Subject: Delta robot packing cell, 20 a year

We build packing lines for food plants. Filling cartons by hand is the slowest step on them, so we need a delta robot cell that takes wrapped packs off a belt and sets them into open cartons. Each cell goes to one customer's site. We expect to order 20 a year and aim to pay €60,000 apiece.

Packs weigh up to 3 kg, are 20 to 80 mm high and may need turning. We need 40 a minute over two shifts. They arrive from behind on our belt, 220 mm wide and 65 mm deep, with its top 1,030 mm above the floor. Cartons measure 296 x 210 x 172 mm, with open flaps standing out 48 mm. The cell must carry them through from left to right at the same height, at 0.5 m/s, up to 25 kg at once. The tool must cover a 500 mm circle from the carton's floor to half its height, and a 400 mm circle from there to 85 mm above the rim.

There is room for 3.0 m along the line and 2.3 m across it, doors shut. Pipes hang at 3.1 m, which must do with service covers open. The floor takes 650 kg. Only the pack belt may stand in the aisle behind. Supply is 400 V three-phase, 4 kW. The hall is at 5 to 35 °C and is wiped down, not hosed. Site fitters must be able to change wearing parts with hand tools.

Guarding must meet ISO 13855 and ISO 13857 without stopping for each carton. The operator needs a 24 inch VESA 100 monitor and a keyboard shelf that takes 150 N.

Two things of ours must fit. A flat carousel ring, 985 mm outside, 940 inside and, loaded, 40 high and 10 kg, turns by hand under the belt with its underside at 794 mm, inside a clear guard. A trolley docks at the front right corner with a tongue 70 mm high and 12 thick, centred at 900 mm, pushing up to 100 N.

The designer's answer:

## What one pack asks of the robot

The tallest pack must pass 5 mm over the carton's rim. From the pack belt that is 176 mm up and 267 across. I allow 229 down, which brings the cups to 25 mm above the carton's floor, so 0.67 m in all. At 40 a minute a cycle lasts 1.5 s. With 0.3 s for gripping and release, each way has 0.6 s. A blended path then needs 4 x 0.67 / 0.6² = 7.5 m/s² and peaks at 2.2 m/s.

The moving mass is 7.5 kg: pack 3, platform and gripper 2.2, forearms with their springs 1.4, telescope 0.9.

## Shoulder height and the other main choices

Upper arms are 255 mm and forearms 450. A shoulder and its platform ball can come no closer than 450 - 255 = 195 mm. That limit sets the shoulder's height.

| Choice | Alternative | Why it loses |
|---|---|---|
| Shoulders 1,690 above the floor | 1,590, for a lower cell | At the upper rim of the reach, shoulder and ball would be 171 apart; 195 is the least |
| Rotation motor in the roof, with a telescope | Motor on the platform | Motor and reducer weigh 1.7 kg against 0.9 for the telescope, and their leads would flex at every pick |
| Steel forearm tubes, 16 x 1 | Carbon tubes | They save about 0.44 kg of 7.5; torque is to spare, so price decides |
| Controls in the roof | Floor cabinet | Beside the pack belt's way in it would fill the aisle that must stay clear |
| Light curtains at the carton ports | Long tunnels | They would end at least 335 + 850 = 1,185 from the middle, 515 outside the frame, where the operator stands |

The required reach uses shoulder angles from -39.2 to +98.3 degrees of a -40 to +99 range.

## Torque at each axis

- **Shoulders.** 7.5 kg x (9.8 + 7.5) = 130 N. If one arm took it all at 0.255 m, that is 33 Nm, before the arm's and the motor's own inertia. A 750 W servo through a 30:1 planetary reducer gives 64 Nm, 150 at peak, and 600 degrees/s. The brake holds 3.2 x 30 = 96 Nm before losses; the weight asks about 19.
- **Rotation.** A 3 kg pack and the gripper have about 0.034 kg m². A quarter turn in 0.3 s needs 70 rad/s², so 2.4 Nm. The 200 W servo with a 10:1 reducer gives 6.
- **Belt.** 250 N x 0.3 friction x 0.033 m = 2.5 Nm. The gearmotor gives 10.

At peak torque the elbow sees 150 / 0.255 = 588 N. The 50 x 2 aluminium arm tube, turned to 49.6 at the hub's mouth, then carries about 34 MPa there.

## Joints that let go, and a grip that forgives

Each forearm pair sits on hardened balls in acetal-lined sockets, held by two 125 N springs. The liners end 0.5 mm short of the ball's equator, so a crash can push a rod off. They run dry, and a worn one is pushed out through a 17 mm hole.

The telescope runs from 450 to 781 mm between joints; the reach uses 467 to 763.

Eight 38 mm bellows cups fit into the carton with 17 mm to spare each side. At 0.6 bar of vacuum, one cup pulls about 908 mm² x 0.06 = 54 N. Two therefore hold the 52 N of a pack being lifted. Sideways and in turns, friction with the wrap must hold it; the fewest cups for that must be worked out, then tested. A flow valve shuts each cup that finds no pack, so a pack needn't cover all eight.

## Hanging the robot

Two 90 x 70 x 4 beams span 1,160 mm between the top rails. The robot's weight of about 500 N bends them by less than 0.1 mm. The base plate hangs from three M12 screws, so it can be hoisted complete with drives and arms.

## Under the belt

The carton belt runs over crowned rollers, with 20 mm of take-up at the tail. Sixty ball-bearing skate wheels make the carousel's track, with their tops at 794 mm. A clear drum surrounds it. The drum guards only against a hand-turned ring, so acrylic bent hot is enough for that. It also carries the loaded ring, on four screws and four glued lugs, whose creep must be worked out. The doors face the robot and are polycarbonate.

Below the rails an open frame would let an arm reach up to the belt and the gripper. Fixed panes therefore close it to 100 mm above the floor. From that gap the belt's lower run, the lowest driven part, is 863 mm away, and ISO 13857 asks 850 for gaps of up to 120. The lower front pane comes off by five screws for work under the belt.

## Openings that cartons pass

Stopping takes an estimated 0.15 s, for which ISO 13855 asks 2,000 x 0.15 = 300 mm. The beams lie about 350 from the gripper's nearest reach. Muting sensors let cartons through, and the ports follow the carton's outline. The pack tunnel ends 850 mm from the gripper. Both doors lock at head and foot until the drives are dead.

## Leads and cooling

Each shoulder has one braided conduit from the roof for its leads. A fourth carries the vacuum hose and the earth. The hose follows one arm, with a slack loop round the elbow. Operator and conveyor leads run inside the front legs.

Two 60 m³/h filter fans cool the roof. If 400 W is lost there, the air warms by about 10 K.

## Making twenty a year

No moulds or castings. A €15,000 mould spread over 300 drive covers would add €50 to each, so they are sintered.

| Pieces | Material | Process |
|---|---|---|
| Legs, rails, braces, beams | 304 tube | Sawn, drilled, welded |
| Roof, hoods, conveyor bed | 304 sheet | Laser cut, bent where needed |
| Roller bands | 304 | Laser cut, rolled |
| Doors, panes, tunnels | Polycarbonate, 8 mm | Routed |
| Base plate, drive brackets, arm hubs | 6061-T6 | Milled |
| Elbow pins, sockets, platform | 7075-T6 | Turned or milled |
| Ball studs | 420 stainless | Turned, hardened, ground |
| Socket liners | Acetal | Turned |
| Drive covers, nip and belt guards | PA12 | Sintered |
| Drum | Acrylic | Laser cut, bent hot |

Servos, reducers, ball spline, universal joints, bearings, cups, pump, hinges, locks and control gear are bought.

## Order of building, and getting back in

1. Weld the frame; fit the left pane.
2. Hoist the robot base.
3. Fit the roof floor, rotation drive, telescope, platform and gripper.
4. Fit the control panel, plug in the motors, add the hoods and the right pane.
5. Slide in the conveyor; spring on the forearms; hang the drum.
6. Add the lower front and left panes, the rear pane, doors and operator station.

The rear hood is the cabinet's door. Two 300 N gas springs hold it open at 57 degrees.

## Check against the brief

| Target | Verdict |
|---|---|
| 3 kg packs, turned | Drives met: 33 of 64 Nm before inertia, 2.4 of 6 Nm; grip not yet shown |
| 40 a minute | To be tested, over two shifts |
| Pack belt | Met: the tunnel clears it by 20 mm each side and 10 below, and the tallest pack by 20 |
| Reach; packs 20 to 80 mm | Met; 5 mm over the rim |
| Cartons, belt height, 0.5 m/s, 25 kg | Met: 10 mm or more clear round carton and flaps in the ports, 1,031 mm, 0.52 m/s, 2.5 of 10 Nm |
| 3.0 x 2.3 m | Met: 2.72 x 2.06 m at the console's widest |
| 3.1 m | Met: 2.79 m with the hood up |
| 650 kg | 600 kg estimated without leads; full cartons and the loaded carousel add 35, which leaves 15; to be weighed with all of these on |
| Clear aisle | Met on the floor, but for the tunnel round the pack belt; the supply lead sticks out about 80 mm near the roof; the buyer must be asked whether both may stay |
| 400 V, 4 kW | Met: rated loads add up to 3.0 kW before losses |
| 5 to 35 °C, wiped down | To be tested; the roof's seams have rubber seals |
| Hand tools for wearing parts | Met for liners, cups and belt; the rollers' pressed bearings need a puller and a press, so each cell must come with a spare tail end and head end (not in the parts list yet), their rollers and bearings already in the end plates; an end comes off by four M6 screws once the belt is open and, at the head, the guard, toothed belt, both pulleys and the guard's back plate are off; a fitter's swap and life to be tested |
| ISO 13855, no stop for each carton | To be tested: stopping time must be measured; muting lets cartons pass |
| ISO 13857 | Met: below the rails fixed panes leave only a gap of 100 mm at the floor, 863 from the belt, where 850 is asked. They shut off the carousel from below |
| VESA 100 monitor | Met: 24 inch, on four M4 screws at 100 x 100 mm |
| 150 N on the shelf | To be tested; about 70 MPa at the wall bracket |
| Carousel | Met in size, but with the lower panes on it can be turned only through the open doors, over the drum's edge, while the robot is stopped; the buyer must be asked whether that will do; the loaded ring passes about 16 mm under the vacuum pump, and only the drum centres it, with 2.5 mm of play |
| Trolley | Met: 78 mm channel at 900 mm; 100 N at its tip, 58 mm out from the leg, gives about 11 MPa |
| €60,000 | Not costed, which must be done before release; stock tube, steel forearms and the lack of moulds serve it |

These weak spots stay open:

- At the upper rim of the reach one forearm pair slopes only about 4 degrees, or two about 8, so the platform is softer there; by how much must be worked out.
- A runaway arm is stopped by its buffer just before the elbow reaches the roof floor; the buffer's travel must be worked out and tested.
- The arms have no lower stop. Even within +99 degrees one runaway arm can carry the gripper to about 270 mm from either light curtain's plane, where 300 is asked, so the controller's safety part works out the gripper's place from all three angles, and stops the drives when it leaves the reach. At 600 degrees/s an arm's end covers the 50 mm to spare in 0.02 s, while a stop takes about 0.15, so the overrun must be worked out and tested, and the curtains set further out by whatever exceeds them.
- The hose may sway towards the roof floor at speed; if it touches, the arm needs a third tie.
- Folded, the keyboard shelf hangs over the cartons' way in, so it must be swung out to run. Switches on both the swing link and the console's swivel must see to that, as the shelf can turn back over the cartons' way with the link swung out; none is in the model yet.

Release waits for the weighing, the costing and the sums and parts still missing, for all the tests named above, and for the buyer's answers on the aisle and the carousel.

design.py (build123d, millimetres) builds the pieces and their assembly, and ends with product, the parts list, where each made piece names the folder of its shop programs. Its other words: bodies: what moves as one, the first standing still; joins: how the copies of a body hold; joints: a tree, each at 0 in the pose drawn; stops: copies that meet at the end of a range; loops: pins that close a linkage; couples: gears, screws, belts and cables; springs: their two ends; cables: drawn only; order: each copy with the way it comes from, and how far; show: about six seconds of the product at work; carries: the load of its use; yearly: how many are made in a year; spec: the ratings, loads, sizes and flows of such a product; drives: what moves each axis; tools: tool points with their payload; tolerances: datums, sizes and fits that matter, by piece. Part 1 of 6:

FILE: design.py
"""Delta robot carton-packing cell: welded frame, control roof, four-axis delta robot, belt, guards and operator station."""
from math import acos, asin, atan2, cos, degrees, hypot, radians, sin, sqrt, tan

from build123d import *


# Frame
WIDTH, DEPTH, HEIGHT = 1340, 1380, 1900
TUBE, TUBE_WALL, TUBE_R = 90, 4, 8
HALF = TUBE / 2
LEG_X, LEG_Y = WIDTH / 2 - HALF, DEPTH / 2 - HALF
INNER_X, INNER_Y, CEILING = LEG_X - HALF, LEG_Y - HALF, HEIGHT - TUBE
FOOT_T, FOOT_RIM, FOOT_EDGE, ANCHOR_D, ANCHOR_R = 20, 9, 2.5, 18, 24
ANCHOR = (124, ANCHOR_R - HALF - FOOT_RIM)  # from the leg's centre; for M16 anchors
FOOT_DRAINS = [(28, -28), (-28, 28)]  # inside the leg; the plate is screwed down by them for milling
CROSS_RAIL_Z, SIDE_RAIL_Z = 702, 913
BRACE_W, BRACE_H, BRACE_WALL, BRACE_R, BRACE_ANGLE, BRACE_Z = 80, 50, 3, 5, 30, 1065
BRACE_L = (CEILING - BRACE_Z - BRACE_W / 2 / sin(radians(BRACE_ANGLE))) / cos(radians(BRACE_ANGLE))
BEAM_H, PAD, PAD_T = 70, 64, 20  # the two beams that carry the robot, and their pads
PAD_Z = HEIGHT - BEAM_H - PAD_T
LEAD_HOLE, WIRE_HOLE, LEAD_OFF = 32, 12, 18  # cable ways inside the front legs
HAND_HOLE, HAND_HOLE_Z = 50, 930  # where the leads turn from the left leg into its rail
RIVET_NUT = {6: (9, 13), 8: (11, 16)}  # hole and length as set
CLINCH_NUT = {4: (5.4, 7.9, 2), 6: (8.7, 11, 4)}  # hole, body and height; hardened, for stainless sheet
DOCK_L, DOCK_H, DOCK_W, DOCK_T, DOCK_Z, DOCK_OUT = 110, 84, 18, 3, 900, 58

# Roof
ROOF_H, OVERHANG, SKIN, SKIN_R = 180, 150, 2, 4
ROOF_FRONT, ROOF_TOP, DECK = -DEPTH / 2 - OVERHANG, HEIGHT + ROOF_H, HEIGHT + SKIN
SEAM_X, SEAM_REAR, SEAM_FRONT, SEAM = 175, -240, -530, 1
BORDER, RECESS, PAN_T, WELD_GAP = 22, 9, 1.5, 0.5
POST_D = 20
ROOF_POSTS = [(x, -185) for x in (-540, 540)] + [(x, y) for x in (-540, 120) for y in (-280, -490)]
LID_POSTS = [(x, y) for x in (-540, 110) for y in (-580, -780)] + [(x, y) for x in (240, 540) for y in (-280, -780)]
DECK_SCREWS = (-450, 0, 450)  # along each top rail
FAN_X, OUTLET_Y, FAN_Z, FAN_HOLE, FAN_DEPTH, GLAND_X = (-150, 10), (250, 450), 1990, 125, 56, -490  # in the rear and the right wall
HATCH_X, HATCH_W, HATCH_H, HATCH_LAP = -334, 130, 110, 20  # in the rear wall
HATCH_SCREWS = [(a * (HATCH_W + HATCH_LAP) / 2, b * 40) for a in (-1, 1) for b in (-1, 1)]
FLOOR_SEAL_W, FLOOR_SEAL_T, FLOOR_GAP = 8, 3, 2
GLAND_W, GLAND_T, GLAND_NOTCH, GLAND_Y, HOOD_EARTH_X = 80, 3, 44, DEPTH / 2 - SKIN - 1, -542
RIB, RIB_WALL, RIB_R, RIB_L, RIB_Y = 20, 2, 3, WIDTH - 16, (-223, 70, 350)  # under the rear hood
HOOD_HINGE_X, GUSSET_T, GUSSET_TOE = 590, 4, 40  # the rear hood is the cabinet's door, and swings up about its rear edge
STAY_FOOT, STAY_HEAD, STAY_L, STAY_STROKE = (299, 1922), (634, 2032), 485, 200  # y and z of its gas springs' eyes
STAY_TUBE, STAY_ROD, STAY_PISTON, STAY_EYE_W, STAY_SPACER = 18, 8, 250, 10, 6
STAY_BLOCK, STAY_SCREWS = (12, 100, 30), (-40, 40)
STAY_BLOCK_X = HOOD_HINGE_X - GUSSET_T / 2 - 2 * STAY_SPACER - STAY_EYE_W - STAY_BLOCK[0] / 2
LATCH_Y, LATCH_Z, LATCH_L, LATCH_HOOK, LATCH_CAM_T, KEEPER_W, KEEPER_T = -130, 1960, 20, 27, 4, 24, 3  # in the right wall
GRIP_Z, GRIP_PITCH, GRIP_H = 2025, 120, 46

# Control panel
PANEL_W, PANEL_D, PANEL_T, PANEL_Y, PANEL_LIFT = 1020, 440, 4, 370, 8
PANEL_Z = DECK + PANEL_LIFT + PANEL_T
PANEL_BOLTS = [(x, y) for x in (-490, 120, 490) for y in (175, 565)]
SERVO_DRIVE, SERVO_DRIVES = (50, 160, 140), [(-250 + 70 * k, 460) for k in range(4)] + [(60, 460)]
FILTER, FILTER_AT = (50, 150, 80), (-420, 460)
RESISTOR, RESISTOR_AT = (40, 160, 22), (420, 460)
CONTROLLER, CONTROLLER_AT = (170, 130, 60), (250, 460)
VALVE, VALVE_AT = (40, 70, 45), (420, 220)
DIN_L, DIN_AT, DIN_SCREWS = 560, (-180, 220), (-270, 270)
HATCH_GEAR, HATCH_RAIL_L, HATCH_RAIL_AT, HATCH_RAIL_SCREWS = ("Breaker", "Fuse module"), 104, (HATCH_X, 535), (-40, 40)
DIN_GEAR = {"Terminal block": (-405, 60, 50, 45), "Breaker": (HATCH_X - 24, 54, 85, 72), "Contactor": (-280, 45, 77, 86), "Power supply": (-160, 60, 124, 117),
            "Safety relay": (-95, 45, 100, 115), "IO module": (-40, 48, 100, 70), "Network switch": (10, 30, 100, 70), "Fuse module": (HATCH_X + 27, 45, 100, 90)}  # x, width, length, height; the pump's starter is one block with the IO module
CONTACTOR_PITCH = 50
BOARD_W, BOARD_D, BOARD_T, BOARD_AT, BOARD_LIFT = 100, 64, 1.6, (230, 220), 10
BOARD_PLUGS = {"brake 1": (-20, -22), "brake 2": (5, -22), "brake 3": (30, -22), "24 V": (-28, 24), "inputs": (10, 24), "release": (31, 24)}
BOARD_HOLES = [(x, y) for x in (-45, 45) for y in (-27, 27)]
ISOLATOR_AT, FRAME_EARTH, PANEL_EARTH = (420, -765), (-LEG_X, 200), (-480, 330)
RELEASE_AT = (-150, -765)  # the brake release, under the overhang
BOND_AT = (605, -40)  # the conveyor's earth strap
SOCKET_X, SOCKET_PITCH, SOCKET_OUT = 12, 34, 6

# Guards
PANE_T, PANE_HOLE, PANE_LAP = 8, 10, 50
PANE_SCREWS, REAR_SCREWS, LOW_SCREWS = (-555, 100, 555), (-500, 100, 500), (-555, -90, 375)
PANE_TOP, PANE_FOOT, PANE_FOOT_SCREW = CEILING + 70, 100, (31, 135)  # the gap at the floor, and the lowest screws: from a leg's centre and the floor
PORT_W, LEFT_PORT_W, PORT_TOP, PORT_R = 540, 346, 1225, 12
CURTAIN_W, CURTAIN_T, CURTAIN_L, CURTAIN_Z, CURTAIN_OFF, CURTAIN_SCREWS = 16, 30, 190, 1040, 14, (20, 170)  # light curtains across both ports
BED_SLOT, CARTON_SLOT, FLAP_SLOT, FLAP_SLOT_Z = 260, 246, 334, (1190, 1214)  # the ports close in on the conveyor and the carton
TUNNEL_Z, MOUTH_W, MOUTH_TOP, MOUTH_LEAD, TUNNEL_HOLE = 960, 444, 1245, (197, 1015), 16  # a clear tunnel brings the left port out to the frame's face
MUTE_L, MUTE_Y, MUTE_Z, MUTE_SCREWS = 92, {-1: 207, 1: 170}, 1120, (-7, 7)  # two muting sensors ahead of each curtain
INFEED_W, INFEED_Z, INFEED_H, INFEED_L, INFEED_RIM = 260, 955, 175, 342, 44  # the packs' way in, for a belt like the cartons'; its tunnel ends 850 from the gripper (ISO 13857)
SHIELD_Z, SHIELD_TOP, SHIELD_LAP, SHIELD_SCREWS = 940, 1265, 50, (975, 1020)
SHIELD_SPOTS = [(PORT_W / 2 + SHIELD_LAP - 18, z) for z in SHIELD_SCREWS] + [(y, SHIELD_TOP - 18) for y in (40, 230)]
DOOR_W, DOOR_Z, DOOR_TOP, DOOR_GAP = 574, 752, 1806, 3
HINGE_Z, HINGE_H, LEAF_W, LEAF_T, KNUCKLE_D, HINGE_OUT, DOOR_SWING = (916, 1628), 90, 52, 4, 16, 9, 110
HINGE_HOLES = [(34, -28), (34, 28)]
BAR_D, BAR_X, BAR_TOP, BAR_ENDS = 20, 23, 1804, (724, 757)
BAR_OUT = 50  # it leaves 40 for the fingers
BLOCK_W, BLOCK_D, BLOCK_H, BLOCK_Z = 36, BAR_OUT + 14, 22, (796, 1762)
SWITCH_X, SWITCH_PITCH, ACTUATOR_L, ACTUATOR_T = 100, 50, 72, 12  # a guard lock at the head and the foot of each door
LOCK_L, LOCK_W, LOCK_H, LOCK_GAP, LOCK_SCREWS = 100, 36, 28, 2, [(-40, 10), (40, 10)]
BOLT_D, BOLT_L, BOLT_IN, BOLT_RISE, BOLT_THROW, TONGUE_D = 5, 24, 12, 17, 20, 12
DOOR_STOP_W, DOOR_STOP_H, DOOR_STOP_T, BUMPER_D, BUMPER_T, BUMPER_AT = 90, 28, 8, 16, 3, (24, 17)
SILL, DOOR_STOP_Y = CROSS_RAIL_Z + HALF, PANE_T + BUMPER_T - DEPTH / 2

# Delta robot
ROBOT_Y, SHOULDER_R, ARM_WAYS = -140, 205, (-60, 180, 60)
SHOULDER_Z = 1690
UPPER_ARM, FOREARM, PAIR, PLATFORM_R = 255, 450, 110, 55
SHOULDER_RANGE, SHOULDER_RATIO, WRIST_RATIO = (-40, 99), 30, 10
PLATFORM_AT = Vector(60, -240, 1278)
LIFT, PICK_AT, PACK_H, PACK_X = 70, Vector(-60, 20, 1250), 80, 0  # it picks packs up to this height behind the belt
LIFTED = PLATFORM_AT + Vector(0, 0, LIFT)
BASE_RISE, BASE_T, BASE_FLAT, BASE_CORNER, BASE_OPENING = 80, 20, SHOULDER_R + 65, 30, 230
BASE_Z = SHOULDER_Z + BASE_RISE
NOTCH_U, NOTCH_W, NOTCH_R, BASE_EARTH = SHOULDER_R + 55, 62, 9, (167, -40)
HANGERS, HANGER_D = [(0, -200), (-200, 125), (200, 125)], 44  # from the robot's axis; the raised elbows pass beside the beams
HANGER_L = PAD_Z - BASE_Z - BASE_T
BEAM_Y = [ROBOT_Y + y for _, y in HANGERS[:2]]
EYE_AT = (150, 130)
BUFFER_D, BUFFER_L, BUFFER_THREAD, BUFFER_STUD_L, BUFFER_SEAT_D = 30, 15, 8, 12, 42
BUFFER_AT, BUFFER_GAP = 92, 0.5  # along the upper arm, and clear of its tube at the upper limit
HOLDER_AT, HOLDER_W, HOLDER_T, HOLDER_RISE, HOLDER_SCREWS = (200, 105), 44, 2, 23, [(-12, -24), (12, -24)]  # where the fourth conduit ends
BRACKET_R, BRACKET_T, BRACKET_V = 63, 20, 34
BRACKET_BACK = BRACKET_V + BRACKET_T
BRACKET_SCREWS, BRACKET_DOWELS, COVER_SCREWS = (-46, 0, 46), (-23, 25), [(-53, 42), (53, 42)]
REDUCER_D, REDUCER_FLANGE, REDUCER_PCD, MOTOR_V = 90, 118, 109, 128  # size 90 flange reducer
OUTPUT_D, OUTPUT_PCD, OUTPUT_PILOT = 63, 50, 31.5  # ISO 9409-1 size 50 with seven M6
MOTOR_W, MOTOR_L, MOTOR_PILOT, MOTOR_PCD, MOTOR_SHAFT = 80, 142, 70, 90, 19  # 80 frame servo
COVER_L, COVER_WALL, CONDUIT_RISE, FITTING_L = 240, 2.5, 49, 24
CONDUIT_D, GLAND_BORE, GLAND_HOLE = {25: 28, 32: 30}, {25: 20, 32: 26}, {25: 25.5, 32: 32.5}  # by the gland's thread; the motors' plugs pass through M32
COVER_SEAM, COVER_LIP, COVER_WAIST, COVER_PLAY, CAP_SCREW_Y = 150, 16, 58, 0.3, 14  # the cover's end comes off, and bares the plugs
BLOWER_W, BLOWER_T, BLOWER_Y, BLOWER_OPENING = 60, 25, -1, 56  # a fan on each cover's end
BLOWER_SCREWS = [(side * 25, BLOWER_Y + side * 25) for side in (-1, 1)]
MOTOR_PLUGS, MOTOR_PLUG_Z, MOTOR_PLUG_L, WRIST_PLUG = (-14, 0, 14), 92, 22, (50, 0, 49)
KEY_V, WRIST_KEY_Z = 110, 48  # set screws on the motors' keys
HUB_R, HUB_W, HUB_NOSE, HUB_NECK, HUB_POCKET, HUB_WEB = 38, 58, 75, 52, 64, 12
ARM_D, ARM_WALL, ARM_START, BOND = 50, 2, 37, 0.1
ARM_SEAT, ARM_BORE, ARM_PIN, ARM_PIN_IN, ARM_PIN_LENGTHS = 49.6, 46.4, 4, 18, (55, 50)  # machined ends, and the pins that clock hub and head
HEAD_R, HEAD_BACK, HEAD_SPIGOT, CROSS_PIN_D, PIN_COLLAR_D, PIN_SEAT = 30, 20, 30, 18, 22, 27
BALL_R, STUD_L, STUD_NECK, STUD_COLLAR, STUD_FLATS, STUD_THREAD, STUD_FILLET = 10, 15, 8.5, 14, 12, 14, 1.25
LUG_W = PAIR - 2 * STUD_L
SOCKET_R, SOCKET_WAIST, SOCKET_L, SOCKET_SPIGOT = 15, 13, 100, 24
LINER_D, LINER_L, LINER_MOUTH, PUSH_HOLE = 22, 8.5, 0.5, 17  # the seat ends short of the ball's equator, so a crash cams it off
LINER_PRESS, BALL_PLAY = 0.08, 0.06  # on diameter; pressing the liner in closes its seat by as much as it is tight
ROD_D, ROD_WALL = 16, 1
ROD_BORE, ROD_PIN_AT = 14.3, SOCKET_L + 12
SPRING_AT, SPRING_IN, SPRING_D, SPRING_WIRE, SPRING_PIN, SLOT_L, SLOT_W, SLOT_FLOOR = 88, 4, 12, 2, 3, 16, 4, 1
PLATFORM_TOP, PLATFORM_BOTTOM, LUG_H, LUG_END, BOSS_D = 12, -31, 20, 65, 48
SEAT_LIP, WINDOW_D, WINDOW_AT = 3, 28, (35, 21)
SPINDLE_D, SPINDLE_SEAT, SPINDLE_BEARING_W, FLOATING_D, FLOATING_W = 15, 32, 9, 20, 7  # bearings 6002 and 6804
SEAL_LANDS, SEAL_Z, SEAL_CORD, PORT_Z, SPINDLE_PORT_Z = (17, 19), (-2, -19), 1.5, -4, -11  # stepped, so that no seal passes the port
SEAL_W, SEAL_DEPTH, SLEEVE_SEAL_Z = 2, 1.25, (0.7, -17)
RETAINER_T, RETAINER_PCD, RETAINER_NIP = 3, 40, 0.4  # the upper bearing stands proud of the boss, so the retainer clamps both outer rings
BOSS_TOP = PLATFORM_TOP - RETAINER_NIP
FLANGE_Z, FLANGE_D, FLANGE_T, FLANGE_PCD, FLANGE_PILOT = -44, 40, 8, 31.5, 20  # ISO 9409-1-31.5-4-M5
DISC_D, DISC_T, DISC_PCD = 116, 8, 84
STAR_T, STAR_HUB, STAR_TIP, STAR_ARM, CHAMBER_D, CUP_R, CUPS, CUP_D, CUP_L = 14, 50, 82, 20, 54, 66, 8, 38, 46
G18, G18_PITCH = 9.73, 0.907  # G1/8 cup stems
FLOW_VALVE_L = 26  # it shuts a cup that finds no pack
STAR_Z = FLANGE_Z - DISC_T
TOOL_Z = STAR_Z - STAR_T - FLOW_VALVE_L - CUP_L
YOKE_D, YOKE_L, YOKE_THROAT, YOKE_BORE, YOKE_PIN, YOKE_PIN_Z = 28, 30, 15, 12, 4, 23  # DIN 808 joints
SLEEVE_D, SLEEVE_WALL, SLEEVE_SEAT, SLEEVE_BORE = 30, 1.5, 29.6, 27.4
COLLAR_D, COLLAR_L, COLLAR_FLOOR, COLLAR_GROOVES, COLLAR_ROOT = 42, 24, 4, [(7, 10), (14, 17)], 38
SHUT_L, CUSHION_D, CUSHION_T = 450, 24, 5  # the telescope from cross to cross
INNER_SPLINE, INNER_NUT_D, INNER_NUT_L, NUT_FLOOR = 12, 21, 35, 3  # ball spline size 12
BUSH_SPIGOT, PISTON_L, SLEEVE_VENT = 16, 3, (4, 30)
WRIST_PILOT, WRIST_PCD, WRIST_STUB, WRIST_GEAR_H, WRIST_INPUT_Z = 40, 52, 26, 80, 46  # size 60 right-angle reducer with a keyed, cross-drilled shaft
BELL_D, BELL_BORE, BELL_H, BELL_T, BELL_FLANGE, BELL_PCD, BELL_PIN_WAY = 96, 84, 82, 8, 126, 110, -59  # it carries the wrist drive in the roof
WRIST_Z = DECK + BELL_H
UPPER_CROSS_Z, LOWER_CROSS_Z = WRIST_Z - WRIST_STUB - YOKE_THROAT, 50
WRIST_W, WRIST_GEAR_L, WRIST_MOTOR_L, WRIST_MOTOR_PILOT, WRIST_MOTOR_PCD, WRIST_SHAFT = 60, 62, 76, 50, 70, 14  # 60 frame servo
CONDUITS = [(473, -104), (-15, -560), (-332, 288), (-435, -470)]  # where the braided conduits leave the roof
HOSE_D, HOSE_DROP, ARM_TIES, ROD_TIES = 8, (200, -70), (130, 200), (170, 250)
ARM_TIE_TURNS, ROD_TIE_TURNS = (0, -60), (-90, 0)  # the two ties next to the elbow lead the hose over its pin and outboard of its socket
ELBOW_LOOP, ELBOW_LOOP_WAY = (20, -85, 50), (1, 1, 4)  # the far side of the slack round the elbow, from the ball, z along the forearm
HOSE_LOOP, FITTING_OUT, FITTING_RISE = (360, 78), 12, 20  # the slack arches over the forearm, clear of the carton, into an elbow on the platform

# Conveyor
BELT_Y, ROLLER_Z, TAIL_X, HEAD_X, ROLLER_D, BELT_W, BELT_T = -240, 997, -795, 1195, 64, 200, 2
BED_W, BED_H, BED_T, BED_GAP = 220, 63, 3, 50
BED_TOP = ROLLER_Z + ROLLER_D / 2
BELT_TOP = BED_TOP + BELT_T
ROLLER_L, CROWN, JOURNAL_D, JOURNAL_SEAT, JOURNAL_L, DRIVE_END = 208, 0.3, 15, 32, 9, 44  # bearings 6002
END_R, END_L, END_T, END_SCREWS, END_SLACK, TAKE_UP, END_FLOAT = 30, 104, 12, (60, 104), 4, 20, 0.5
BEARING_CAP_D, BEARING_CAP_T, BEARING_CAP_PCD = 52, 3, 42
NIP_GAP, NIP_START, NIP_BACK, NIP_SCREWS, NIP_SINK = 3, 24, BED_GAP - END_SLACK, [(39, -17), (39, 17)], 3  # fillers in the belt's nips
JACK, JACK_L, JACK_SCREW_L = 16, 20, 50
JACK_X = TAIL_X + END_L + END_R + 14
PLUG_D, PLUG_X = 18, (-597, 917)
SUPPORT_T, SUPPORT_X, SUPPORT_W, SUPPORT_FOOT = 8, (INNER_X, -286), 90, 33
SUPPORT_TOP, SUPPORT_KNEE, SUPPORT_BOTTOM = 1018, 922, 814
SUPPORT_BOLTS, TIE_IN, TIE_Z, TIE_D = [(14, 1000), (72, 1000)], 16, (836, 889, 918), 12
CLAMP_T, CLAMP_TOP, CLAMP_REACH, LEVER_Y = 5, 950, 75, -495
REST_X, REST_W, REST_FOOT, REST_H, REST_SCREW = -606, 30, 34, 28, 19
GEAR_X, GEAR_Z, CRADLE_X, CRADLE_W, CRADLE_T, CRADLE_Z, CRADLE_TOP = 978, 880, 988, 72, 4, 950, 1018
CRADLE_SCREWS = [(side * x, z) for side in (-1, 1) for x, z in ((23, 982), (23, 1006), (9, 993))]
GEAR_SCREWS = [(x, y) for x in (-24, 12) for y in (-80, -30)]
PULLEY_D, PULLEY_Y, TOOTHED_W, TOOTHED_T = 43.4, BELT_Y + BED_W / 2 + 18, 15, 2.4  # HTD 5M, 28 teeth
GUARD_SCREWS, GUARD_POSTS, GUARD_W, GUARD_H, GUARD_WALL, GUARD_T = [(1042, 984), (1042, 1006)], (50, 160), 62, 33, 2.5, 4
PUMP_X, PUMP_Z, PUMP_L, PUMP_W, PUMP_PITCH, PUMP_PLATE_H = -246, 896, 138, 100, 70, 96
CARTON_L, CARTON_W, CARTON_H, CARTON_T, FLAP, CARTON_X = 296, 210, 172, 3, 48, (82, -394)

# Drum and roller ring
DRUM_R, DRUM_T, DRUM_Z, DRUM_H, DRUM_NOTCH = 500, 5, 745, 250, 40
LUG_T, OUTER_LUG_X, INNER_LUG_X, LUG_D = 20, 385, 455, 22
RING_Z, BAND_H, OUTER_BAND_T, INNER_BAND_T, BAND_GAP, BAND_SHIM = 774, 25, 2, 6, 14, 1.6
OUTER_BAND_R = DRUM_R - DRUM_T - BAND_SHIM
INNER_BAND_R = OUTER_BAND_R - OUTER_BAND_T - BAND_GAP
WHEEL_D, WHEEL_W, STATIONS, TIE_STATIONS = 40, 12, 64, (2, 18, 34, 50)

# Operator station
WALL_W, WALL_T, WALL_Z, WALL_TOP = 70, 8, 1185, 1308
WALL_SCREWS = [(y, z) for y in (-25, 25) for z in (1197, 1298)]
MONITOR_LEAD = (24, 1175)
KNEE_Z, KNEE_H, KNEE_L, KNEE_R = 1215, 32, 76, 24
PIVOT_X, LINK_L, LINK_WAY, LINK_H, LINK_W, BARREL_D, FRICTION_T = -709, 238, 169, 40, 32, 56, 2
LINK_RECESS, DUCT_X, DUCT_L, DUCT_H, DUCT_SCREWS = (160, 18, 3), 122, 80, 10, [(-30, -10), (30, 10)]
STOP_R, STOP_D, STOP_SEAT, STOP_WAY, SWING, SWIVEL = 20, 8, 20, 110, (-10, 40), (-10, 50)  # swung out, the tray clears the cartons' way in
PIVOT_D, PIVOT_HEAD, PIVOT_HEAD_T, PIVOT_TAIL, PIVOT_WASHER, FRICTION_D = 25, 50, 3, 23, 5, 54
LINK_Z = KNEE_Z + KNEE_H + FRICTION_T
STRAP_Z = LINK_Z + LINK_H + FRICTION_T
STRAP_W, STRAP_T, STRAP_R, STRAP_BACK, STRAP_FRONT, STRAP_SLANT, STRAP_ANGLE = 90, 8, 15, 42, 40, 72, 60
STRAP_X = -STRAP_FRONT - STRAP_SLANT * cos(radians(STRAP_ANGLE))
MONITOR_W, MONITOR_H, MONITOR_T, MONITOR_BACK, BEZEL, MONITOR_RISE, VESA = 580, 335, 24, 26, 22, 248, 100  # VESA 100
TRAY_X, TRAY_Y, TRAY_LIP, SPAR, SPAR_DROP, SPAR_SCREWS = (-160, 8), (48, 520), 16, 20, 160, (-30, 30)
KEYBOARD, KEYBOARD_AT, MOUSE_AT = (135, 325, 12), (-86, 345), (-56, 108)
BOX_AT, BOX_SLOPE, BOX_W, BOX_L, BOX_H = (-757, -560, 950), 49, 140, 250, 32
WEDGE_Y, WEDGE_Z, WEDGE_TOP, WEDGE_SCREWS, WEDGE_LEAD, WEDGE_T = (-685, -510), 877, 1000, (920, 980), 950, 4
LIP_W, LIP_T = 25, 6
CLEAT_H, CLEAT_T, CLEAT_SCREWS = 26, 6, (0, 46)  # behind the screws in the bracket's sides
BOX_POSTS = [(x, y) for x in (-36, 36) for y in (-102, 102)]
BUTTON_HOLE, STOP_BUTTON_Y, SELECTOR_Y, HANDLE_Y, HANDLE_PITCH = 22.5, 76, -70, 114, 92
RAIL, RAIL_H, RAIL_X, RAIL_SCREWS = 16, 8, 63, (-100, 100)

# Metric threads and screws
PITCH = {3: 0.5, 4: 0.7, 5: 0.8, 6: 1, 8: 1.25, 10: 1.5, 12: 1.75, G18: G18_PITCH}
CLEAR = {3: 3.4, 4: 4.5, 5: 5.5, 6: 6.6, 8: 9, 10: 11, 12: 13.5}
CAP_HEAD = {3: 5.5, 4: 7, 5: 8.5, 6: 10, 8: 13, 10: 16, 12: 18}
BUTTON_HEAD = {3: 5.7, 4: 7.6, 5: 9.5, 6: 10.5, 8: 14}
KEY = {3: 2.5, 4: 3, 5: 4, 6: 5, 8: 6, 10: 8, 12: 10}
WASHER = {6: 1.6, 12: 2.5}
SEAT_PRESS, PRESS = 0.02, 0.06  # interference of bearing rings, and of turned pieces
FLATS = {6: 10, 8: 13, 12: 18}

X, Y, Z = Vector(1, 0, 0), Vector(0, 1, 0), Vector(0, 0, 1)
CUT, BASED = Mode.SUBTRACT, (Align.CENTER, Align.CENTER, Align.MIN)


# Features that many pieces share

def polar(radius, angle, z=0):
    return Vector(radius * cos(radians(angle)), radius * sin(radians(angle)), z)


def circle_of(diameter, count, start=0, z=0):
    return [polar(diameter / 2, start + 360 * k / count, z) for k in range(count)]


def aimed(point, way, across=None):
    """A place whose z axis points the given way."""
    return Plane(origin=Vector(point), x_dir=across, z_dir=way).location


def block(x0, x1, y0, y1, z0, z1, mode=Mode.ADD):
    with Locations(((x0 + x1) / 2, (y0 + y1) / 2, (z0 + z1) / 2)):
        Box(abs(x1 - x0), abs(y1 - y0), abs(z1 - z0), mode=mode)


def disc(diameter, z0, z1, mode=Mode.ADD):
    with Locations((0, 0, z0)):
        Cylinder(diameter / 2, z1 - z0, align=BASED, mode=mode)


def bosses(diameter, points, way, length, mode=Mode.ADD):
    with Locations(*[aimed(p, way) for p in points]):
        Cylinder(diameter / 2, length, align=BASED, mode=mode)


def holes(diameter, points, way, depth):
    bosses(diameter, points, way, depth, CUT)


def tapped(size, points, way, depth):
    """Blind threads, with the tap drill two pitches deeper."""
    holes(size, points, way, depth)
    holes(round(size - PITCH[size] + 0.001, 1), points, way, depth + 2 * PITCH[size])


def outline(points, plane=Plane.XY):
    """A closed sketch. A third number makes the way to that point an arc: positive turns clockwise."""
    with BuildSketch(plane) as sketch:
        with BuildLine():
            for a, b in zip(points, points[1:] + points[:1]):
                RadiusArc(a[:2], b[:2], b[2]) if len(b) == 3 else Line(a[:2], b[:2])
        make_face()
    return sketch.sketch


def turned(profile, mode=Mode.ADD):
    revolve(outline(profile, Plane.XZ), Axis.Z, mode=mode)


def slab(width, height, radius, z0, z1, plane=Plane.XY, mode=Mode.ADD):
    with BuildSketch(plane.offset(z0)) as sketch:
        RectangleRounded(width, height, radius)
    extrude(sketch.sketch, z1 - z0, mode=mode)


def box_tube(z0, z1, width=TUBE, height=TUBE, wall=TUBE_WALL, radius=TUBE_R, plane=Plane.XY):
    slab(width, height, radius, z0, z1, plane)
    slab(width - 2 * wall, height - 2 * wall, radius - wall, z0, z1, plane, CUT)


def flange(start, end, out, up, thickness, radius, height):
    """A right-angle bend and its leg. start to end is the outer corner line; the leg rises by height along up."""
    start, end, r = Vector(start), Vector(end), radius + thickness
    section = [(-r, 0), (0, r, -r), (0, height), (-thickness, height), (-thickness, r), (-r, thickness, radius)]
    extrude(outline(section, Plane(start, out, out.cross(up))), (end - start).length, dir=(end - start).normalized())


def ring(bore, outside, z0, z1):
    with BuildPart() as part:
        disc(outside, z0, z1)
        disc(bore, z0, z1, CUT)
    return part.part


def hexagon(flats, z0, z1, mode=Mode.ADD):
    with BuildSketch(Plane.XY.offset(z0)) as sketch:
        RegularPolygon(flats / 2, 6, major_radius=False)
    extrude(sketch.sketch, z1 - z0, mode=mode)


# Standard parts

def shank(size, length):
    return [(0, -length), (size * 0.39, -length), (size / 2, size * 0.11 - length), (size / 2, 0)]


def make_cap_screw(size, length):
    with BuildPart() as part:
        head = CAP_HEAD[size] / 2
        turned(shank(size, length) + [(head, 0), (head, 0.9 * size), (head - 0.1 * size, size), (0, size)])
        hexagon(KEY[size], 0.45 * size, size, CUT)
    return part.part


def make_button_screw(size, length):
    with BuildPart() as part:
        head, top = BUTTON_HEAD[size] / 2, 0.55 * size
        turned(shank(size, length) + [(head, 0), (head, 0.08 * size), (0.42 * size, top, -head), (0, top)])
        hexagon(0.62 * size, 0.22 * size, top, CUT)
    return part.part


def make_pane_screw():
    with BuildPart() as part:
        turned(shank(6, 20) + [(9, 0), (9, 1.5), (5.25, 2), (2.5, 5, -5), (0, 5)])
        hexagon(4, 2.5, 5, CUT)
    return part.part


def make_hex_bolt(size, length):
    with BuildPart() as part:
        turned(shank(size, length) + [(0, 0)])
        hexagon(FLATS[size], 0, size * 2 / 3)
    return part.part


def make_set_screw(size, length):
    with BuildPart() as part:
        turned(shank(size, length) + [(0, 0)])
        hexagon(size / 2, -0.4 * length, 0, CUT)
    return part.part


def make_lock_nut(size):
    with BuildPart() as part:
        hexagon(FLATS[size], 0, 0.85 * size)
        disc(0.88 * FLATS[size], 0, 1.15 * size)
        disc(size, 0, 1.15 * size, CUT)
    return part.part


def make_dowel(diameter, length):
    with BuildPart() as part:
        disc(diameter, 0, length)
        chamfer(part.edges().filter_by(GeomType.CIRCLE), diameter / 10)
    return part.part


def make_inner_ring(bore, outside, width):
    return ring(bore, bore + 0.32 * (outside - bore), 0, width)


def make_outer_ring(bore, outside, width):
    return ring(bore + 0.32 * (outside - bore) + 0.1, outside, 0, width)


# Frame: rails and beams lie along their own x about the origin; legs stand on the floor's zero.

def hinge_seats(side):
    return [aimed((side * (x - HALF), -HALF, level + z), -Y) for level in HINGE_Z for x, z in HINGE_HOLES]


def pane_seats(side, screws=PANE_SCREWS):
    return [aimed((-side * x, side * HALF, 0), side * Y) for x in screws]


def foot_seats(a, b):
    """For the panes' lowest screws; a and b tell which sides of the leg lie outside."""
    inset, z = PANE_FOOT_SCREW
    return [aimed((a * HALF, -b * inset, z), a * X), aimed((-a * inset, b * HALF, z), b * Y)]


# The walls are too thin to tap: each M6 and M8 screw into a tube has a flush rivet nut.
DECK_SEATS = [Pos(x, 0, HALF) for x in DECK_SCREWS]
HOOD_SEATS = [aimed((side * HOOD_HINGE_X + along, -HALF, HALF + SKIN - down), -Y) for side in (-1, 1) for down, along in HINGE_HOLES]
NUT_SEATS = {
    ("Left front leg", 6): foot_seats(-1, -1) + hinge_seats(-1) + [aimed((-HALF, y, z), -X) for y, z in WALL_SCREWS + [(0, z) for z in WEDGE_SCREWS]],
    ("Right front leg", 6): foot_seats(1, -1) + hinge_seats(1),
    ("Rear leg", 6): foot_seats(1, 1),
    ("Front top rail", 6): DECK_SEATS,
    ("Right top rail", 6): DECK_SEATS + pane_seats(-1),
    ("Rear top rail", 6): DECK_SEATS + HOOD_SEATS + pane_seats(-1, REAR_SCREWS),
    ("Left top rail", 6): DECK_SEATS + pane_seats(1) + [Pos(-FRAME_EARTH[1], 0, HALF)],
    ("Front rail", 6): pane_seats(-1, REAR_SCREWS),
    ("Rear rail", 6): pane_seats(-1, REAR_SCREWS),
    ("Left rail", 6): pane_seats(1) + pane_seats(-1, LOW_SCREWS) + [Pos(-BELT_Y + side * (BED_W / 2 + REST_SCREW + 3), REST_X + LEG_X, HALF) for side in (-1, 1)],
    ("Right rail", 6): pane_seats(-1) + [Pos(BOND_AT[1], LEG_X - BOND_AT[0], HALF)],
    ("Right rail", 8): [aimed((y, 0, -HALF), -Z) for y in (LEVER_Y, BELT_Y + 70)],
}


def nut_holes(name, size=6):
    with Locations(*NUT_SEATS[name, size]):
        Cylinder(RIVET_NUT[size][0] / 2, 2 * TUBE_WALL, mode=CUT)


def leg_tube():
    box_tube(FOOT_T, CEILING)
    holes(7, [(0, HALF, FOOT_T + 30)], -Y, TUBE_WALL)  # drain and weld vent


def make_rear_leg():
    with BuildPart() as part:
        leg_tube()
        nut_holes("Rear leg")
    return part.part


def make_right_front_leg():
    with BuildPart() as part:
        leg_tube()
        nut_holes("Right front leg")
        holes(LEAD_HOLE, [(-HALF, 0, CROSS_RAIL_Z)], X, TUBE_WALL)
        holes(LEAD_HOLE, [(0, HALF, SIDE_RAIL_Z)], -Y, TUBE_WALL)
    return part.part


def make_left_front_leg():
    with BuildPart() as part:
        leg_tube()
        nut_holes("Left front leg")
        holes(LEAD_HOLE, [(0, HALF, SIDE_RAIL_Z)], -Y, TUBE_WALL)
        holes(WIRE_HOLE, [(-HALF, 0, WEDGE_LEAD), (-HALF, MONITOR_LEAD[0], MONITOR_LEAD[1])], X, TUBE_WALL)  # cable ways
        holes(HAND_HOLE, [(HALF, 0, HAND_HOLE_Z)], -X, TUBE_WALL)
    return part.part


def top_rail(name, length):
    """Mitred at both ends; the outside of the frame is -y."""
    box_tube(-length / 2, length / 2, plane=Plane.YZ)
    for side in (-1, 1):
        split(bisect_by=Plane((side * (length / 2 - HALF), 0, 0), z_dir=(-side, -1, 0)))
    nut_holes(name)


def make_front_top_rail():
    with BuildPart() as part:
        top_rail("Front top rail", WIDTH)
        for side in (-1, 1):
            holes(LEAD_HOLE, [(side * (LEG_X - LEAD_OFF), -LEAD_OFF, HALF)], -Z, TUBE)
            holes(WIRE_HOLE, [(side * SWITCH_X, SWITCH_Y + LEG_Y, HALF)], -Z, TUBE)
            holes(4, [(side * SWITCH_X + x, SWITCH_Y + LEG_Y + y, -HALF) for x, y in LOCK_SCREWS], Z, TUBE_WALL)
    return part.part


def make_top_rail(name, length):
    with BuildPart() as part:
        top_rail(name, length)
    return part.part


def cross_tube(height=TUBE):
    box_tube(-INNER_X, INNER_X, height=height, plane=Plane.YZ)
    holes(6, [(INNER_X - 60, 0, -height / 2)], Z, TUBE_WALL)  # drain and weld vent


def make_front_rail():
    with BuildPart() as part:
        cross_tube()
        nut_holes("Front rail")
        for side in (-1, 1):
            holes(WIRE_HOLE, [(side * SWITCH_X, SWITCH_Y + LEG_Y, HALF)], -Z, TUBE_WALL)
            holes(4, [(side * SWITCH_X + x, SWITCH_Y + LEG_Y + y, HALF) for x, y in LOCK_SCREWS], -Z, TUBE_WALL)
    return part.part


def make_robot_beam():
    with BuildPart() as part:
        cross_tube(BEAM_H)
    return part.part


def make_wrist_plate():
    """It spans the two beams; the origin lies on the robot's axis."""
    with BuildPart() as part:
        block(-70, 70, BEAM_Y[0] + HALF - ROBOT_Y, BEAM_Y[1] - HALF - ROBOT_Y, 0, PAD_T)
        disc(BELL_BORE, 0, PAD_T, CUT)
        holes(6, circle_of(BELL_PCD, 4, 45), Z, PAD_T)
    return part.part


def make_rear_rail():
    with BuildPart() as part:
        box_tube(-INNER_X, INNER_X, plane=Plane.YZ)
        nut_holes("Rear rail")
    return part.part


def make_right_rail():
    with BuildPart() as part:
        box_tube(-INNER_Y, INNER_Y, plane=Plane.YZ)
        nut_holes("Right rail")
        nut_holes("Right rail", 8)
        holes(LEAD_HOLE, [(BELT_Y, -HALF, 0)], Y, TUBE_WALL)
        holes(WIRE_HOLE, [(y, LEG_X - x, HALF) for x, y in MUTE_WAYS], -Z, TUBE_WALL)
    return part.part


def make_left_rail():
    with BuildPart() as part:
        box_tube(-INNER_Y, INNER_Y, plane=Plane.YZ)
        nut_holes("Left rail")
        holes(LEAD_HOLE, [(-BELT_Y, HALF, 0)], -Y, TUBE_WALL)
        holes(WIRE_HOLE, [(-y, x + LEG_X, HALF) for x, y in CURTAIN_WAYS], -Z, TUBE_WALL)
    return part.part


def make_rivet_nut(size):
    hole, length = RIVET_NUT[size]
    return ring(size, hole + 0.04, -length, 0)  # without the bulge that setting raises behind the wall


def make_clinch_nut(size):
    hole, body, height = CLINCH_NUT[size]
    with BuildPart() as part:
        turned([(size / 2, -0.9), (hole / 2, -0.9), (hole / 2, 0), (body / 2, 0), (body / 2, height), (size / 2, height)])
    return part.part


def make_brace():
    with BuildPart() as part:
        box_tube(-BRACE_W, BRACE_L + BRACE_W, BRACE_W, BRACE_H, BRACE_WALL, BRACE_R)
        split(bisect_by=Plane((0, 0, 0), z_dir=X.rotate(Axis.Y, -BRACE_ANGLE)))
        split(bisect_by=Plane((0, 0, BRACE_L), z_dir=-Z.rotate(Axis.Y, -BRACE_ANGLE)))
        holes(4, [(-BRACE_W / 2, 0, 130)], X, BRACE_WALL)  # weld vent
    return part.part


def make_foot_plate():
    corner, (reach, side) = -HALF - FOOT_RIM, ANCHOR
    tip = reach + side + ANCHOR_R * sqrt(2) - corner
    with BuildPart() as part:
        with BuildSketch() as plan:
            Polygon((corner, corner), (tip, corner), (corner, tip), align=None)
            fillet(plan.vertices().filter_by(lambda v: max(v.X, v.Y) > 0), ANCHOR_R)
            fillet(plan.vertices().filter_by(lambda v: max(v.X, v.Y) < 0), TUBE_R + FOOT_RIM)
            with Locations((reach, side), (side, reach)):
                Circle(ANCHOR_D / 2, mode=CUT)
        extrude(amount=FOOT_T)
        chamfer(part.faces().sort_by(Axis.Z)[-1].outer_wire().edges(), FOOT_EDGE)
        holes(CLEAR[6], FOOT_DRAINS, Z, FOOT_T)
    return part.part


def make_mounting_pad():
    with BuildPart() as part:
        slab(PAD, PAD, 8, 0, PAD_T)
        Hole(6)
    return part.part


def make_docking_bracket():
    edge, r = DOCK_H / 2, 2 * DOCK_T + 1
    with BuildPart() as part:
        block(0, DOCK_L, r - edge, edge - r, 0, DOCK_T)
        for side in (-1, 1):
            flange((0, side * edge, 0), (DOCK_L, side * edge, 0), side * Y, Z, DOCK_T, DOCK_T + 1, DOCK_W)
    return part.part


# Roof: floor and hoods are drawn where they stand in plan; a hood's top is z = 0.

FOLD, HOOD_H = SKIN + SKIN_R, ROOF_TOP - DECK
HOOD_WALL_H = HOOD_H - FLOOR_GAP
LEFT_LID = (-WIDTH / 2, SEAM_X - SEAM, ROOF_FRONT, SEAM_FRONT - SEAM)
RIGHT_LID = (SEAM_X + SEAM, WIDTH / 2, ROOF_FRONT, SEAM_REAR - SEAM)
SWITCH_Y = -DEPTH / 2 + PANE_T + ACTUATOR_T + LOCK_GAP + LOCK_W / 2
CURTAIN_WAYS, MUTE_WAYS = ([(side * (LEG_X + 25), BELT_Y + end * y) for end in (-1, 1)] for side, y in ((-1, MOUTH_LEAD[0]), (1, MUTE_Y[1])))
BELL_SCREWS = [spot + Y * ROBOT_Y for spot in circle_of(BELL_PCD, 4, 45)]
VENTS = [Plane((x, DEPTH / 2, FAN_Z - ROOF_TOP), X, Y) for x in FAN_X] + [Plane((WIDTH / 2, y, FAN_Z - ROOF_TOP), Y, X) for y in OUTLET_Y]
HATCH = Plane((HATCH_X, DEPTH / 2, FAN_Z - ROOF_TOP), X, Y)
LEG_WAYS, SWITCH_WAYS = [(side * (LEG_X - LEAD_OFF), -LEG_Y - LEAD_OFF) for side in (-1, 1)], [(side * SWITCH_X, SWITCH_Y) for side in (-1, 1)]


def make_roof_floor():
    with BuildPart() as part:
        with BuildSketch():
            with Locations((0, -OVERHANG / 2)):
                RectangleRounded(WIDTH, DEPTH + OVERHANG, 2)
            screws = [(x, side * LEG_Y) for x in DECK_SCREWS for side in (-1, 1)] + [(side * LEG_X, y) for y in DECK_SCREWS for side in (-1, 1)]
            screws += [(side * STAY_BLOCK_X, STAY_FOOT[0] + y) for side in (-1, 1) for y in STAY_SCREWS]
            for diameter, spots in ((7.5, screws + ROOF_POSTS + LID_POSTS + PANEL_BOLTS + BELL_SCREWS + [FRAME_EARTH]), (GLAND_HOLE[32], CONDUITS[:3]), (GLAND_HOLE[25], CONDUITS[3:]),
                                    (BUTTON_HOLE, [ISOLATOR_AT, RELEASE_AT]), (LEAD_HOLE, LEG_WAYS), (WIRE_HOLE, SWITCH_WAYS), (BELL_BORE, [(0, ROBOT_Y)])):
                with Locations(*spots):
                    Circle(diameter / 2, mode=CUT)
        extrude(amount=SKIN)
    return part.part


def hood_wall(start, end, out):
    flange((*start, 0), (*end, 0), out, -Z, SKIN, SKIN_R, HOOD_WALL_H)

def make_rear_hood():
    x, y0, y1 = WIDTH / 2, SEAM_REAR + SEAM, DEPTH / 2
    with BuildPart() as part:
        block(FOLD - x, x - FOLD, y0, y1 - FOLD, -SKIN, 0)
        hood_wall((FOLD + 1 - x, y1), (x - FOLD - 1, y1), Y)
        block(SKIN + WELD_GAP - x, x - SKIN - WELD_GAP, y1 - SKIN, y1, -HOOD_WALL_H, -FOLD - 1)
        for side in (-1, 1):
            hood_wall((side * x, y0), (side * x, y1 - FOLD - 1), side * X)
            block(side * x, side * (x - SKIN), y0, y1, -HOOD_WALL_H, -FOLD - 1)
        slab(GLAND_NOTCH, 2 * (FAN_Z - DECK) + GLAND_NOTCH, 8, 0, SKIN, Plane((GLAND_X, y1, -HOOD_H), X, -Y), CUT)  # it swings past the supply gland
        holes(CLEAR[6], [(HOOD_EARTH_X, y1, FAN_Z - ROOF_TOP)], -Y, SKIN)
        holes(7.5, [(side * HOOD_HINGE_X + along, y1, up - HOOD_H) for side in (-1, 1) for up, along in HINGE_HOLES], -Y, SKIN)
        holes(BUTTON_HOLE, [(x, LATCH_Y, LATCH_Z - ROOF_TOP)], -X, SKIN)
        holes(CLEAR[6], [(x, LATCH_Y + side * GRIP_PITCH / 2, GRIP_Z - ROOF_TOP) for side in (-1, 1)], -X, SKIN)
        for wall in VENTS:
            slab(FAN_HOLE, FAN_HOLE, 2, -SKIN, 0, wall, CUT)
        slab(HATCH_W, HATCH_H, 8, -SKIN, 0, HATCH, CUT)
        holes(CLINCH_NUT[4][0], [HATCH.from_local_coords(spot) for spot in HATCH_SCREWS], -Y, SKIN)
    return part.part


def make_hood_rib():
    with BuildPart() as part:
        box_tube(-RIB_L / 2, RIB_L / 2, RIB, RIB, RIB_WALL, RIB_R, Plane.YZ)
    return part.part


def make_hood_gusset():
    """It takes the gas spring's push to the hinge. x is the cell's y, and y the height above the floor."""
    front, back, top, bottom = RIB_Y[-1] + RIB, DEPTH / 2 - SKIN, ROOF_TOP - SKIN, DECK + 12
    with BuildPart() as part:
        extrude(outline([(front, top), (front, top - RIB), (back - GUSSET_TOE, bottom), (back, bottom), (back, top - 8), (back - 8, top)]), GUSSET_T, dir=Z)
        holes(6.2, [STAY_HEAD], Z, GUSSET_T)
    return part.part


def make_stay_block():
    with BuildPart() as part:
        Box(*STAY_BLOCK, align=BASED)
        tapped(6, [(0, y, 0) for y in STAY_SCREWS], Z, 12)
        holes(6, [(-STAY_BLOCK[0] / 2, 0, STAY_FOOT[1] - DECK)], X, STAY_BLOCK[0])
    return part.part


def stay_eye():
    extrude(outline([(-8, 0), (0, -8, -8), (8, 0, -8), (8, 16), (-8, 16)], Plane.YZ), STAY_EYE_W / 2 - 0.1, both=True)
    holes(8.1, [(-STAY_EYE_W, 0, 0)], X, 2 * STAY_EYE_W)


def make_gas_spring_tube():
    guide = STAY_L - STAY_PISTON
    with BuildPart() as part:
        stay_eye()
        disc(STAY_TUBE, 16, guide + 10)
        disc(STAY_TUBE - 2.9, 22, guide, CUT)
        disc(STAY_ROD + 0.08, guide, guide + 10, CUT)
    return part.part


def make_gas_spring_rod():
    with BuildPart() as part:
        stay_eye()
        disc(STAY_ROD, 16, STAY_PISTON)
        disc(STAY_TUBE - 3, STAY_PISTON, STAY_L - STAY_STROKE - 22)
    return part.part


def make_shoulder_screw():
    top = STAY_SPACER + STAY_EYE_W
    with BuildPart() as part:
        turned(shank(6, 11) + [(3.99, 0), (3.99, top), (6.5, top), (6.5, top + 5.5), (0, top + 5.5)])
        hexagon(4, top + 2, top + 5.5, CUT)
    return part.part


def make_latch_housing():
    with BuildPart() as part:
        turned([(6.05, -LATCH_L), (11, -LATCH_L), (11, 0), (14, 0), (12.5, 5), (9.05, 5), (9.05, -5), (6.05, -5)])
        block(-9, -4, -2, 2, -LATCH_L - 2, -LATCH_L)  # stop for the quarter turn
        disc(12.1, -LATCH_L - 2, 0, CUT)
    return part.part


LATCH_FACE = -LATCH_L - 0.05


def make_latch_spindle():
    with BuildPart() as part:
        disc(12, LATCH_FACE, -4.95)
        disc(18, -4.95, -2)
        block(-4, 4, -4, 4, -2, 4)  # for an 8 mm square key
        block(-3, 3, -3, 3, LATCH_FACE - LATCH_CAM_T + 0.3, LATCH_FACE)
        disc(4, LATCH_FACE - LATCH_CAM_T, LATCH_FACE + 8, CUT)
    return part.part


def make_latch_hook():
    hub, tongue = [(-10, -10), (-10, -2), (-5.6, -2), (-5.6, 2), (-4.2, 4.2), (-2, 5.6), (2, 5.6), (2, 10), (10, 10)], [(20, 9), (20, -8), (-7, -8), (-7, -2), (-3, 0), (10, 0), (10, 9)]
    with BuildPart() as part:
        extrude(outline(hub + [(x, y - LATCH_HOOK) for x, y in tongue], Plane.XY.offset(LATCH_FACE)), LATCH_CAM_T, dir=-Z)
        block(-3.1, 3.1, -3.1, 3.1, LATCH_FACE - LATCH_CAM_T, LATCH_FACE, CUT)
    return part.part


def make_latch_keeper():
    bar = LATCH_Z - LATCH_HOOK - DECK + 0.05
    with BuildPart() as part:
        flange((-KEEPER_W / 2, 0, 0), (KEEPER_W / 2, 0, 0), Y, Z, KEEPER_T, KEEPER_T + 1, bar + 7)
        block(-KEEPER_W / 2, KEEPER_W / 2, -40, -2 * KEEPER_T - 1, 0, KEEPER_T)
        block(-5, 5, -KEEPER_T, 0, bar - 12, bar, CUT)
    return part.part


def make_hood_handle():
    x = GRIP_PITCH / 2
    with BuildPart() as part:
        with BuildLine(Plane.XZ) as bow:
            FilletPolyline((-x, 0), (-x, GRIP_H), (x, GRIP_H), (x, 0), radius=18)
        with BuildSketch(Plane((-x, 0, 0))):
            Circle(6)
        sweep(path=bow.wire())
        holes(6, [(-x, 0), (x, 0)], Z, 12)
    return part.part


def make_service_hatch():
    with BuildPart() as part:
        slab(HATCH_W + 2 * HATCH_LAP, HATCH_H + 2 * HATCH_LAP, 6, 0, SKIN)
        holes(CLEAR[5], HATCH_SCREWS, Z, SKIN)
    return part.part


def make_floor_seal():
    with BuildPart() as part:
        with BuildSketch():
            with Locations((0, -OVERHANG / 2)):
                Rectangle(WIDTH, DEPTH + OVERHANG)
                Rectangle(WIDTH - 2 * FLOOR_SEAL_W, DEPTH + OVERHANG - 2 * FLOOR_SEAL_W, mode=CUT)
            with Locations((GLAND_X, GLAND_Y - FLOOR_SEAL_W)):
                Rectangle(GLAND_W, 2 * FLOOR_SEAL_W, mode=CUT)
        extrude(amount=FLOOR_SEAL_T)
    return part.part


# Each seam between the hoods: where it starts, its way, and the side that it opens to
SEAMS = {"Rear seam seal": [((FOLD - WIDTH / 2, SEAM_REAR, ROOF_TOP), X, Z)], "Front seam seal": [((LEFT_LID[0] + FOLD, SEAM_FRONT, ROOF_TOP), X, Z)],
         "Middle seam seal": [((SEAM_X, ROOF_FRONT + FOLD, ROOF_TOP), Y, Z)],
         "Wall seam seal": [((SEAM_X, ROOF_FRONT, DECK + FLOOR_SEAL_T), Z, -Y), ((WIDTH / 2, SEAM_REAR, DECK + FLOOR_SEAL_T), Z, X)]}
SEAM_CAP, SEAM_STEM = 4, 8


def make_seam_seal(length, stem=SEAM_STEM):
    half = [(SEAM, -stem), (SEAM, 0), (SEAM_CAP, 0), (SEAM_CAP - 1, 1)]
    with BuildPart() as part:
        extrude(outline(half + [(-x, y) for x, y in half[::-1]]), length)
    return part.part


def make_gland_bracket():
    with BuildPart() as part:
        flange((-GLAND_W / 2, 0, 0), (GLAND_W / 2, 0, 0), Y, Z, GLAND_T, GLAND_T + 1, FAN_Z - DECK + 32)
        block(-GLAND_W / 2, GLAND_W / 2, -30, -2 * GLAND_T - 1, 0, GLAND_T)
        holes(GLAND_HOLE[25], [(0, 0, FAN_Z - DECK)], -Y, GLAND_T)
    return part.part


def make_middle_hood():
    x0, x1, y0, y1 = *LEFT_LID[:2], SEAM_FRONT + SEAM, SEAM_REAR - SEAM
    with BuildPart() as part:
        block(x0 + FOLD, x1, y0, y1, -SKIN, 0)
        hood_wall((x0, y0), (x0, y1), -X)
    return part.part


def make_front_hood(x0, x1, y0, y1):
    with BuildPart() as part:
        block(x0 + FOLD, x1 - FOLD, y0 + FOLD, y1, -SKIN, 0)
        hood_wall((x0 + FOLD + 1, y0), (x1 - FOLD - 1, y0), -Y)
        block(x0 + SKIN + WELD_GAP, x1 - SKIN - WELD_GAP, y0, y0 + SKIN, -HOOD_WALL_H, -FOLD - 1)
        for x, side in ((x0, -1), (x1, 1)):
            hood_wall((x, y0 + FOLD + 1), (x, y1), side * X)
            block(x, x - side * SKIN, y0, y1, -HOOD_WALL_H, -FOLD - 1)
        slab(x1 - x0 - 2 * BORDER, y1 - y0 - 2 * BORDER, 2, -SKIN, 0, Plane(((x0 + x1) / 2, (y0 + y1) / 2, 0)), CUT)
        slab(x1 - x0 - 2 * BORDER, HOOD_H - 2 * BORDER, 2, 0, SKIN, Plane(((x0 + x1) / 2, y0, -HOOD_H / 2), X, Y), CUT)
    return part.part


def pan(width, length, height, thickness, radius):
    x, y, r = width / 2, length / 2, thickness + radius
    block(r - x, x - r, r - y, y - r, 0, thickness)
    for side in (-1, 1):
        flange((side * x, r + 1 - y, 0), (side * x, y - r - 1, 0), side * X, Z, thickness, radius, height)
        flange((r + 1 - x, side * y, 0), (x - r - 1, side * y, 0), side * Y, Z, thickness, radius, height)
        block(side * x, side * (x - thickness), -y, y, r + 1, height)
        block(thickness + WELD_GAP - x, x - thickness - WELD_GAP, side * y, side * (y - thickness), r + 1, height)


def make_recessed_panel(width, length):
    """A shallow pan, welded behind the window of a hood of that size."""
    with BuildPart() as part:
        pan(width - 2 * (BORDER - PAN_T), length - 2 * (BORDER - PAN_T), RECESS, PAN_T, PAN_T)
    return part.part


def make_roof_post(length):
    with BuildPart() as part:
        disc(POST_D, 0, length)
        tapped(6, [(0, 0, 0)], Z, 12)
    return part.part


# Control gear

def ears(size, at=(0, 0)):
    return [(at[0], at[1] + side * (size[1] / 2 + 7)) for side in (-1, 1)]


PANEL_SCREWS = [*(spot for at in SERVO_DRIVES for spot in ears(SERVO_DRIVE, at)), *ears(FILTER, FILTER_AT), *ears(RESISTOR, RESISTOR_AT), *ears(CONTROLLER, CONTROLLER_AT), *ears(VALVE, VALVE_AT)]
RAIL_SPOTS = [(at[0] + x, at[1]) for at, screws in ((DIN_AT, DIN_SCREWS), (HATCH_RAIL_AT, HATCH_RAIL_SCREWS)) for x in screws]
BOARD_SPOTS = [(BOARD_AT[0] + x, BOARD_AT[1] + y) for x, y in BOARD_HOLES]


def make_panel_plate():
    with BuildPart() as part:
        slab(PANEL_W, PANEL_D, 6, 0, PANEL_T, Plane((0, PANEL_Y, 0)))
        holes(7.5, PANEL_BOLTS, Z, PANEL_T)
        holes(4, PANEL_SCREWS + RAIL_SPOTS, Z, PANEL_T)
        holes(3, BOARD_SPOTS, Z, PANEL_T)
        holes(CLINCH_NUT[6][0], [PANEL_EARTH], Z, PANEL_T)
        holes(44, CONDUITS[2:3], Z, PANEL_T)
    return part.part


def socket_spot(size, end, side, row):
    return Vector(side * SOCKET_X, end * (size[1] / 2 + SOCKET_OUT), size[2] - 11 - row * SOCKET_PITCH)


def make_panel_unit(size, rows, fins=0):
    """The case of a unit that is screwed to the panel by two ears, with rows of keyed sockets at both ends."""
    width, length, height = size
    with BuildPart() as part:
        slab(width, length, 2, 0, height)
        slab(min(width, 40), length + 28, 2, 0, 2)
        holes(CLEAR[4], ears(size), Z, 2)
        with Locations(*[socket_spot(size, 0, side, row) for side in (-1, 1) for row in range(rows)]):
            Box(12, length + 2 * SOCKET_OUT, 16)
        if fins:
            with Locations(*[(width / 2, 0, 12 + 8 * k) for k in range(fins)]):
                Box(12, length, 5, mode=CUT)
    return part.part


def make_din_rail(length, screws):
    with BuildPart() as part:
        half = [(13.5, 0), (13.5, 6.5), (17.5, 6.5), (17.5, 7.5), (12.5, 7.5), (12.5, 1)]  # EN 60715, 35 x 7.5
        extrude(outline(half + [(-y, z) for y, z in half[::-1]], Plane.YZ), length / 2, both=True)
        holes(CLEAR[4], [(x, 0) for x in screws], Z, 1)
    return part.part


def make_rail_unit(name):
    _, width, length, height = DIN_GEAR[name]
    with BuildPart() as part:
        block(-width / 2, width / 2, -length / 2, length / 2, 4, height - 14)
        block(-width / 2, width / 2, 14 - length / 2, length / 2 - 14, 4, height)
        block(-width, width, -16.9, 16.9, 0, 6.5, CUT)
        block(-width, width, -17.5, 17.5, 6.5, 7.5, CUT)
    return part.part


def make_brake_board():
    with BuildPart() as part:
        Box(BOARD_W, BOARD_D, BOARD_T, align=BASED)
        holes(3.2, BOARD_HOLES, Z, BOARD_T)
    return part.part


def make_board_pillar():
    with BuildPart() as part:
        disc(3, -5, 0)
        hexagon(5.5, 0, BOARD_LIFT)
        disc(3, BOARD_LIFT - 7, BOARD_LIFT, CUT)
    return part.part


def make_vent(depth):
    """A louvred filter that snaps into the wall; the deep one holds a fan."""
    with BuildPart() as part:
        slab(FAN_HOLE + 16, FAN_HOLE + 16, 4, 0, 5)
        slab(FAN_HOLE - 0.2, FAN_HOLE - 0.2, 3, -depth, 0)
        block(-FAN_HOLE / 2 - 0.5, FAN_HOLE / 2 + 0.5, -10, 10, -SKIN - 3, -SKIN)
        slab(FAN_HOLE - 4, FAN_HOLE - 4, 2, -depth, 2, mode=CUT)
        with GridLocations(1, 10, 1, 11):
            Box(FAN_HOLE - 10, 5, 12, mode=CUT)
        if depth > 30:
            disc(36, -depth, 22 - depth)
            with Locations((0, 0, 2 - depth)):
                Box(FAN_HOLE - 2, 5, 4)
                Box(5, FAN_HOLE - 2, 4)
            with Locations(*[Rot(0, 0, 72 * k) * Pos(35, 0, 14 - depth) * Rot(30, 0, 0) for k in range(5)]):
                Box(40, 22, 1.5)
    return part.part
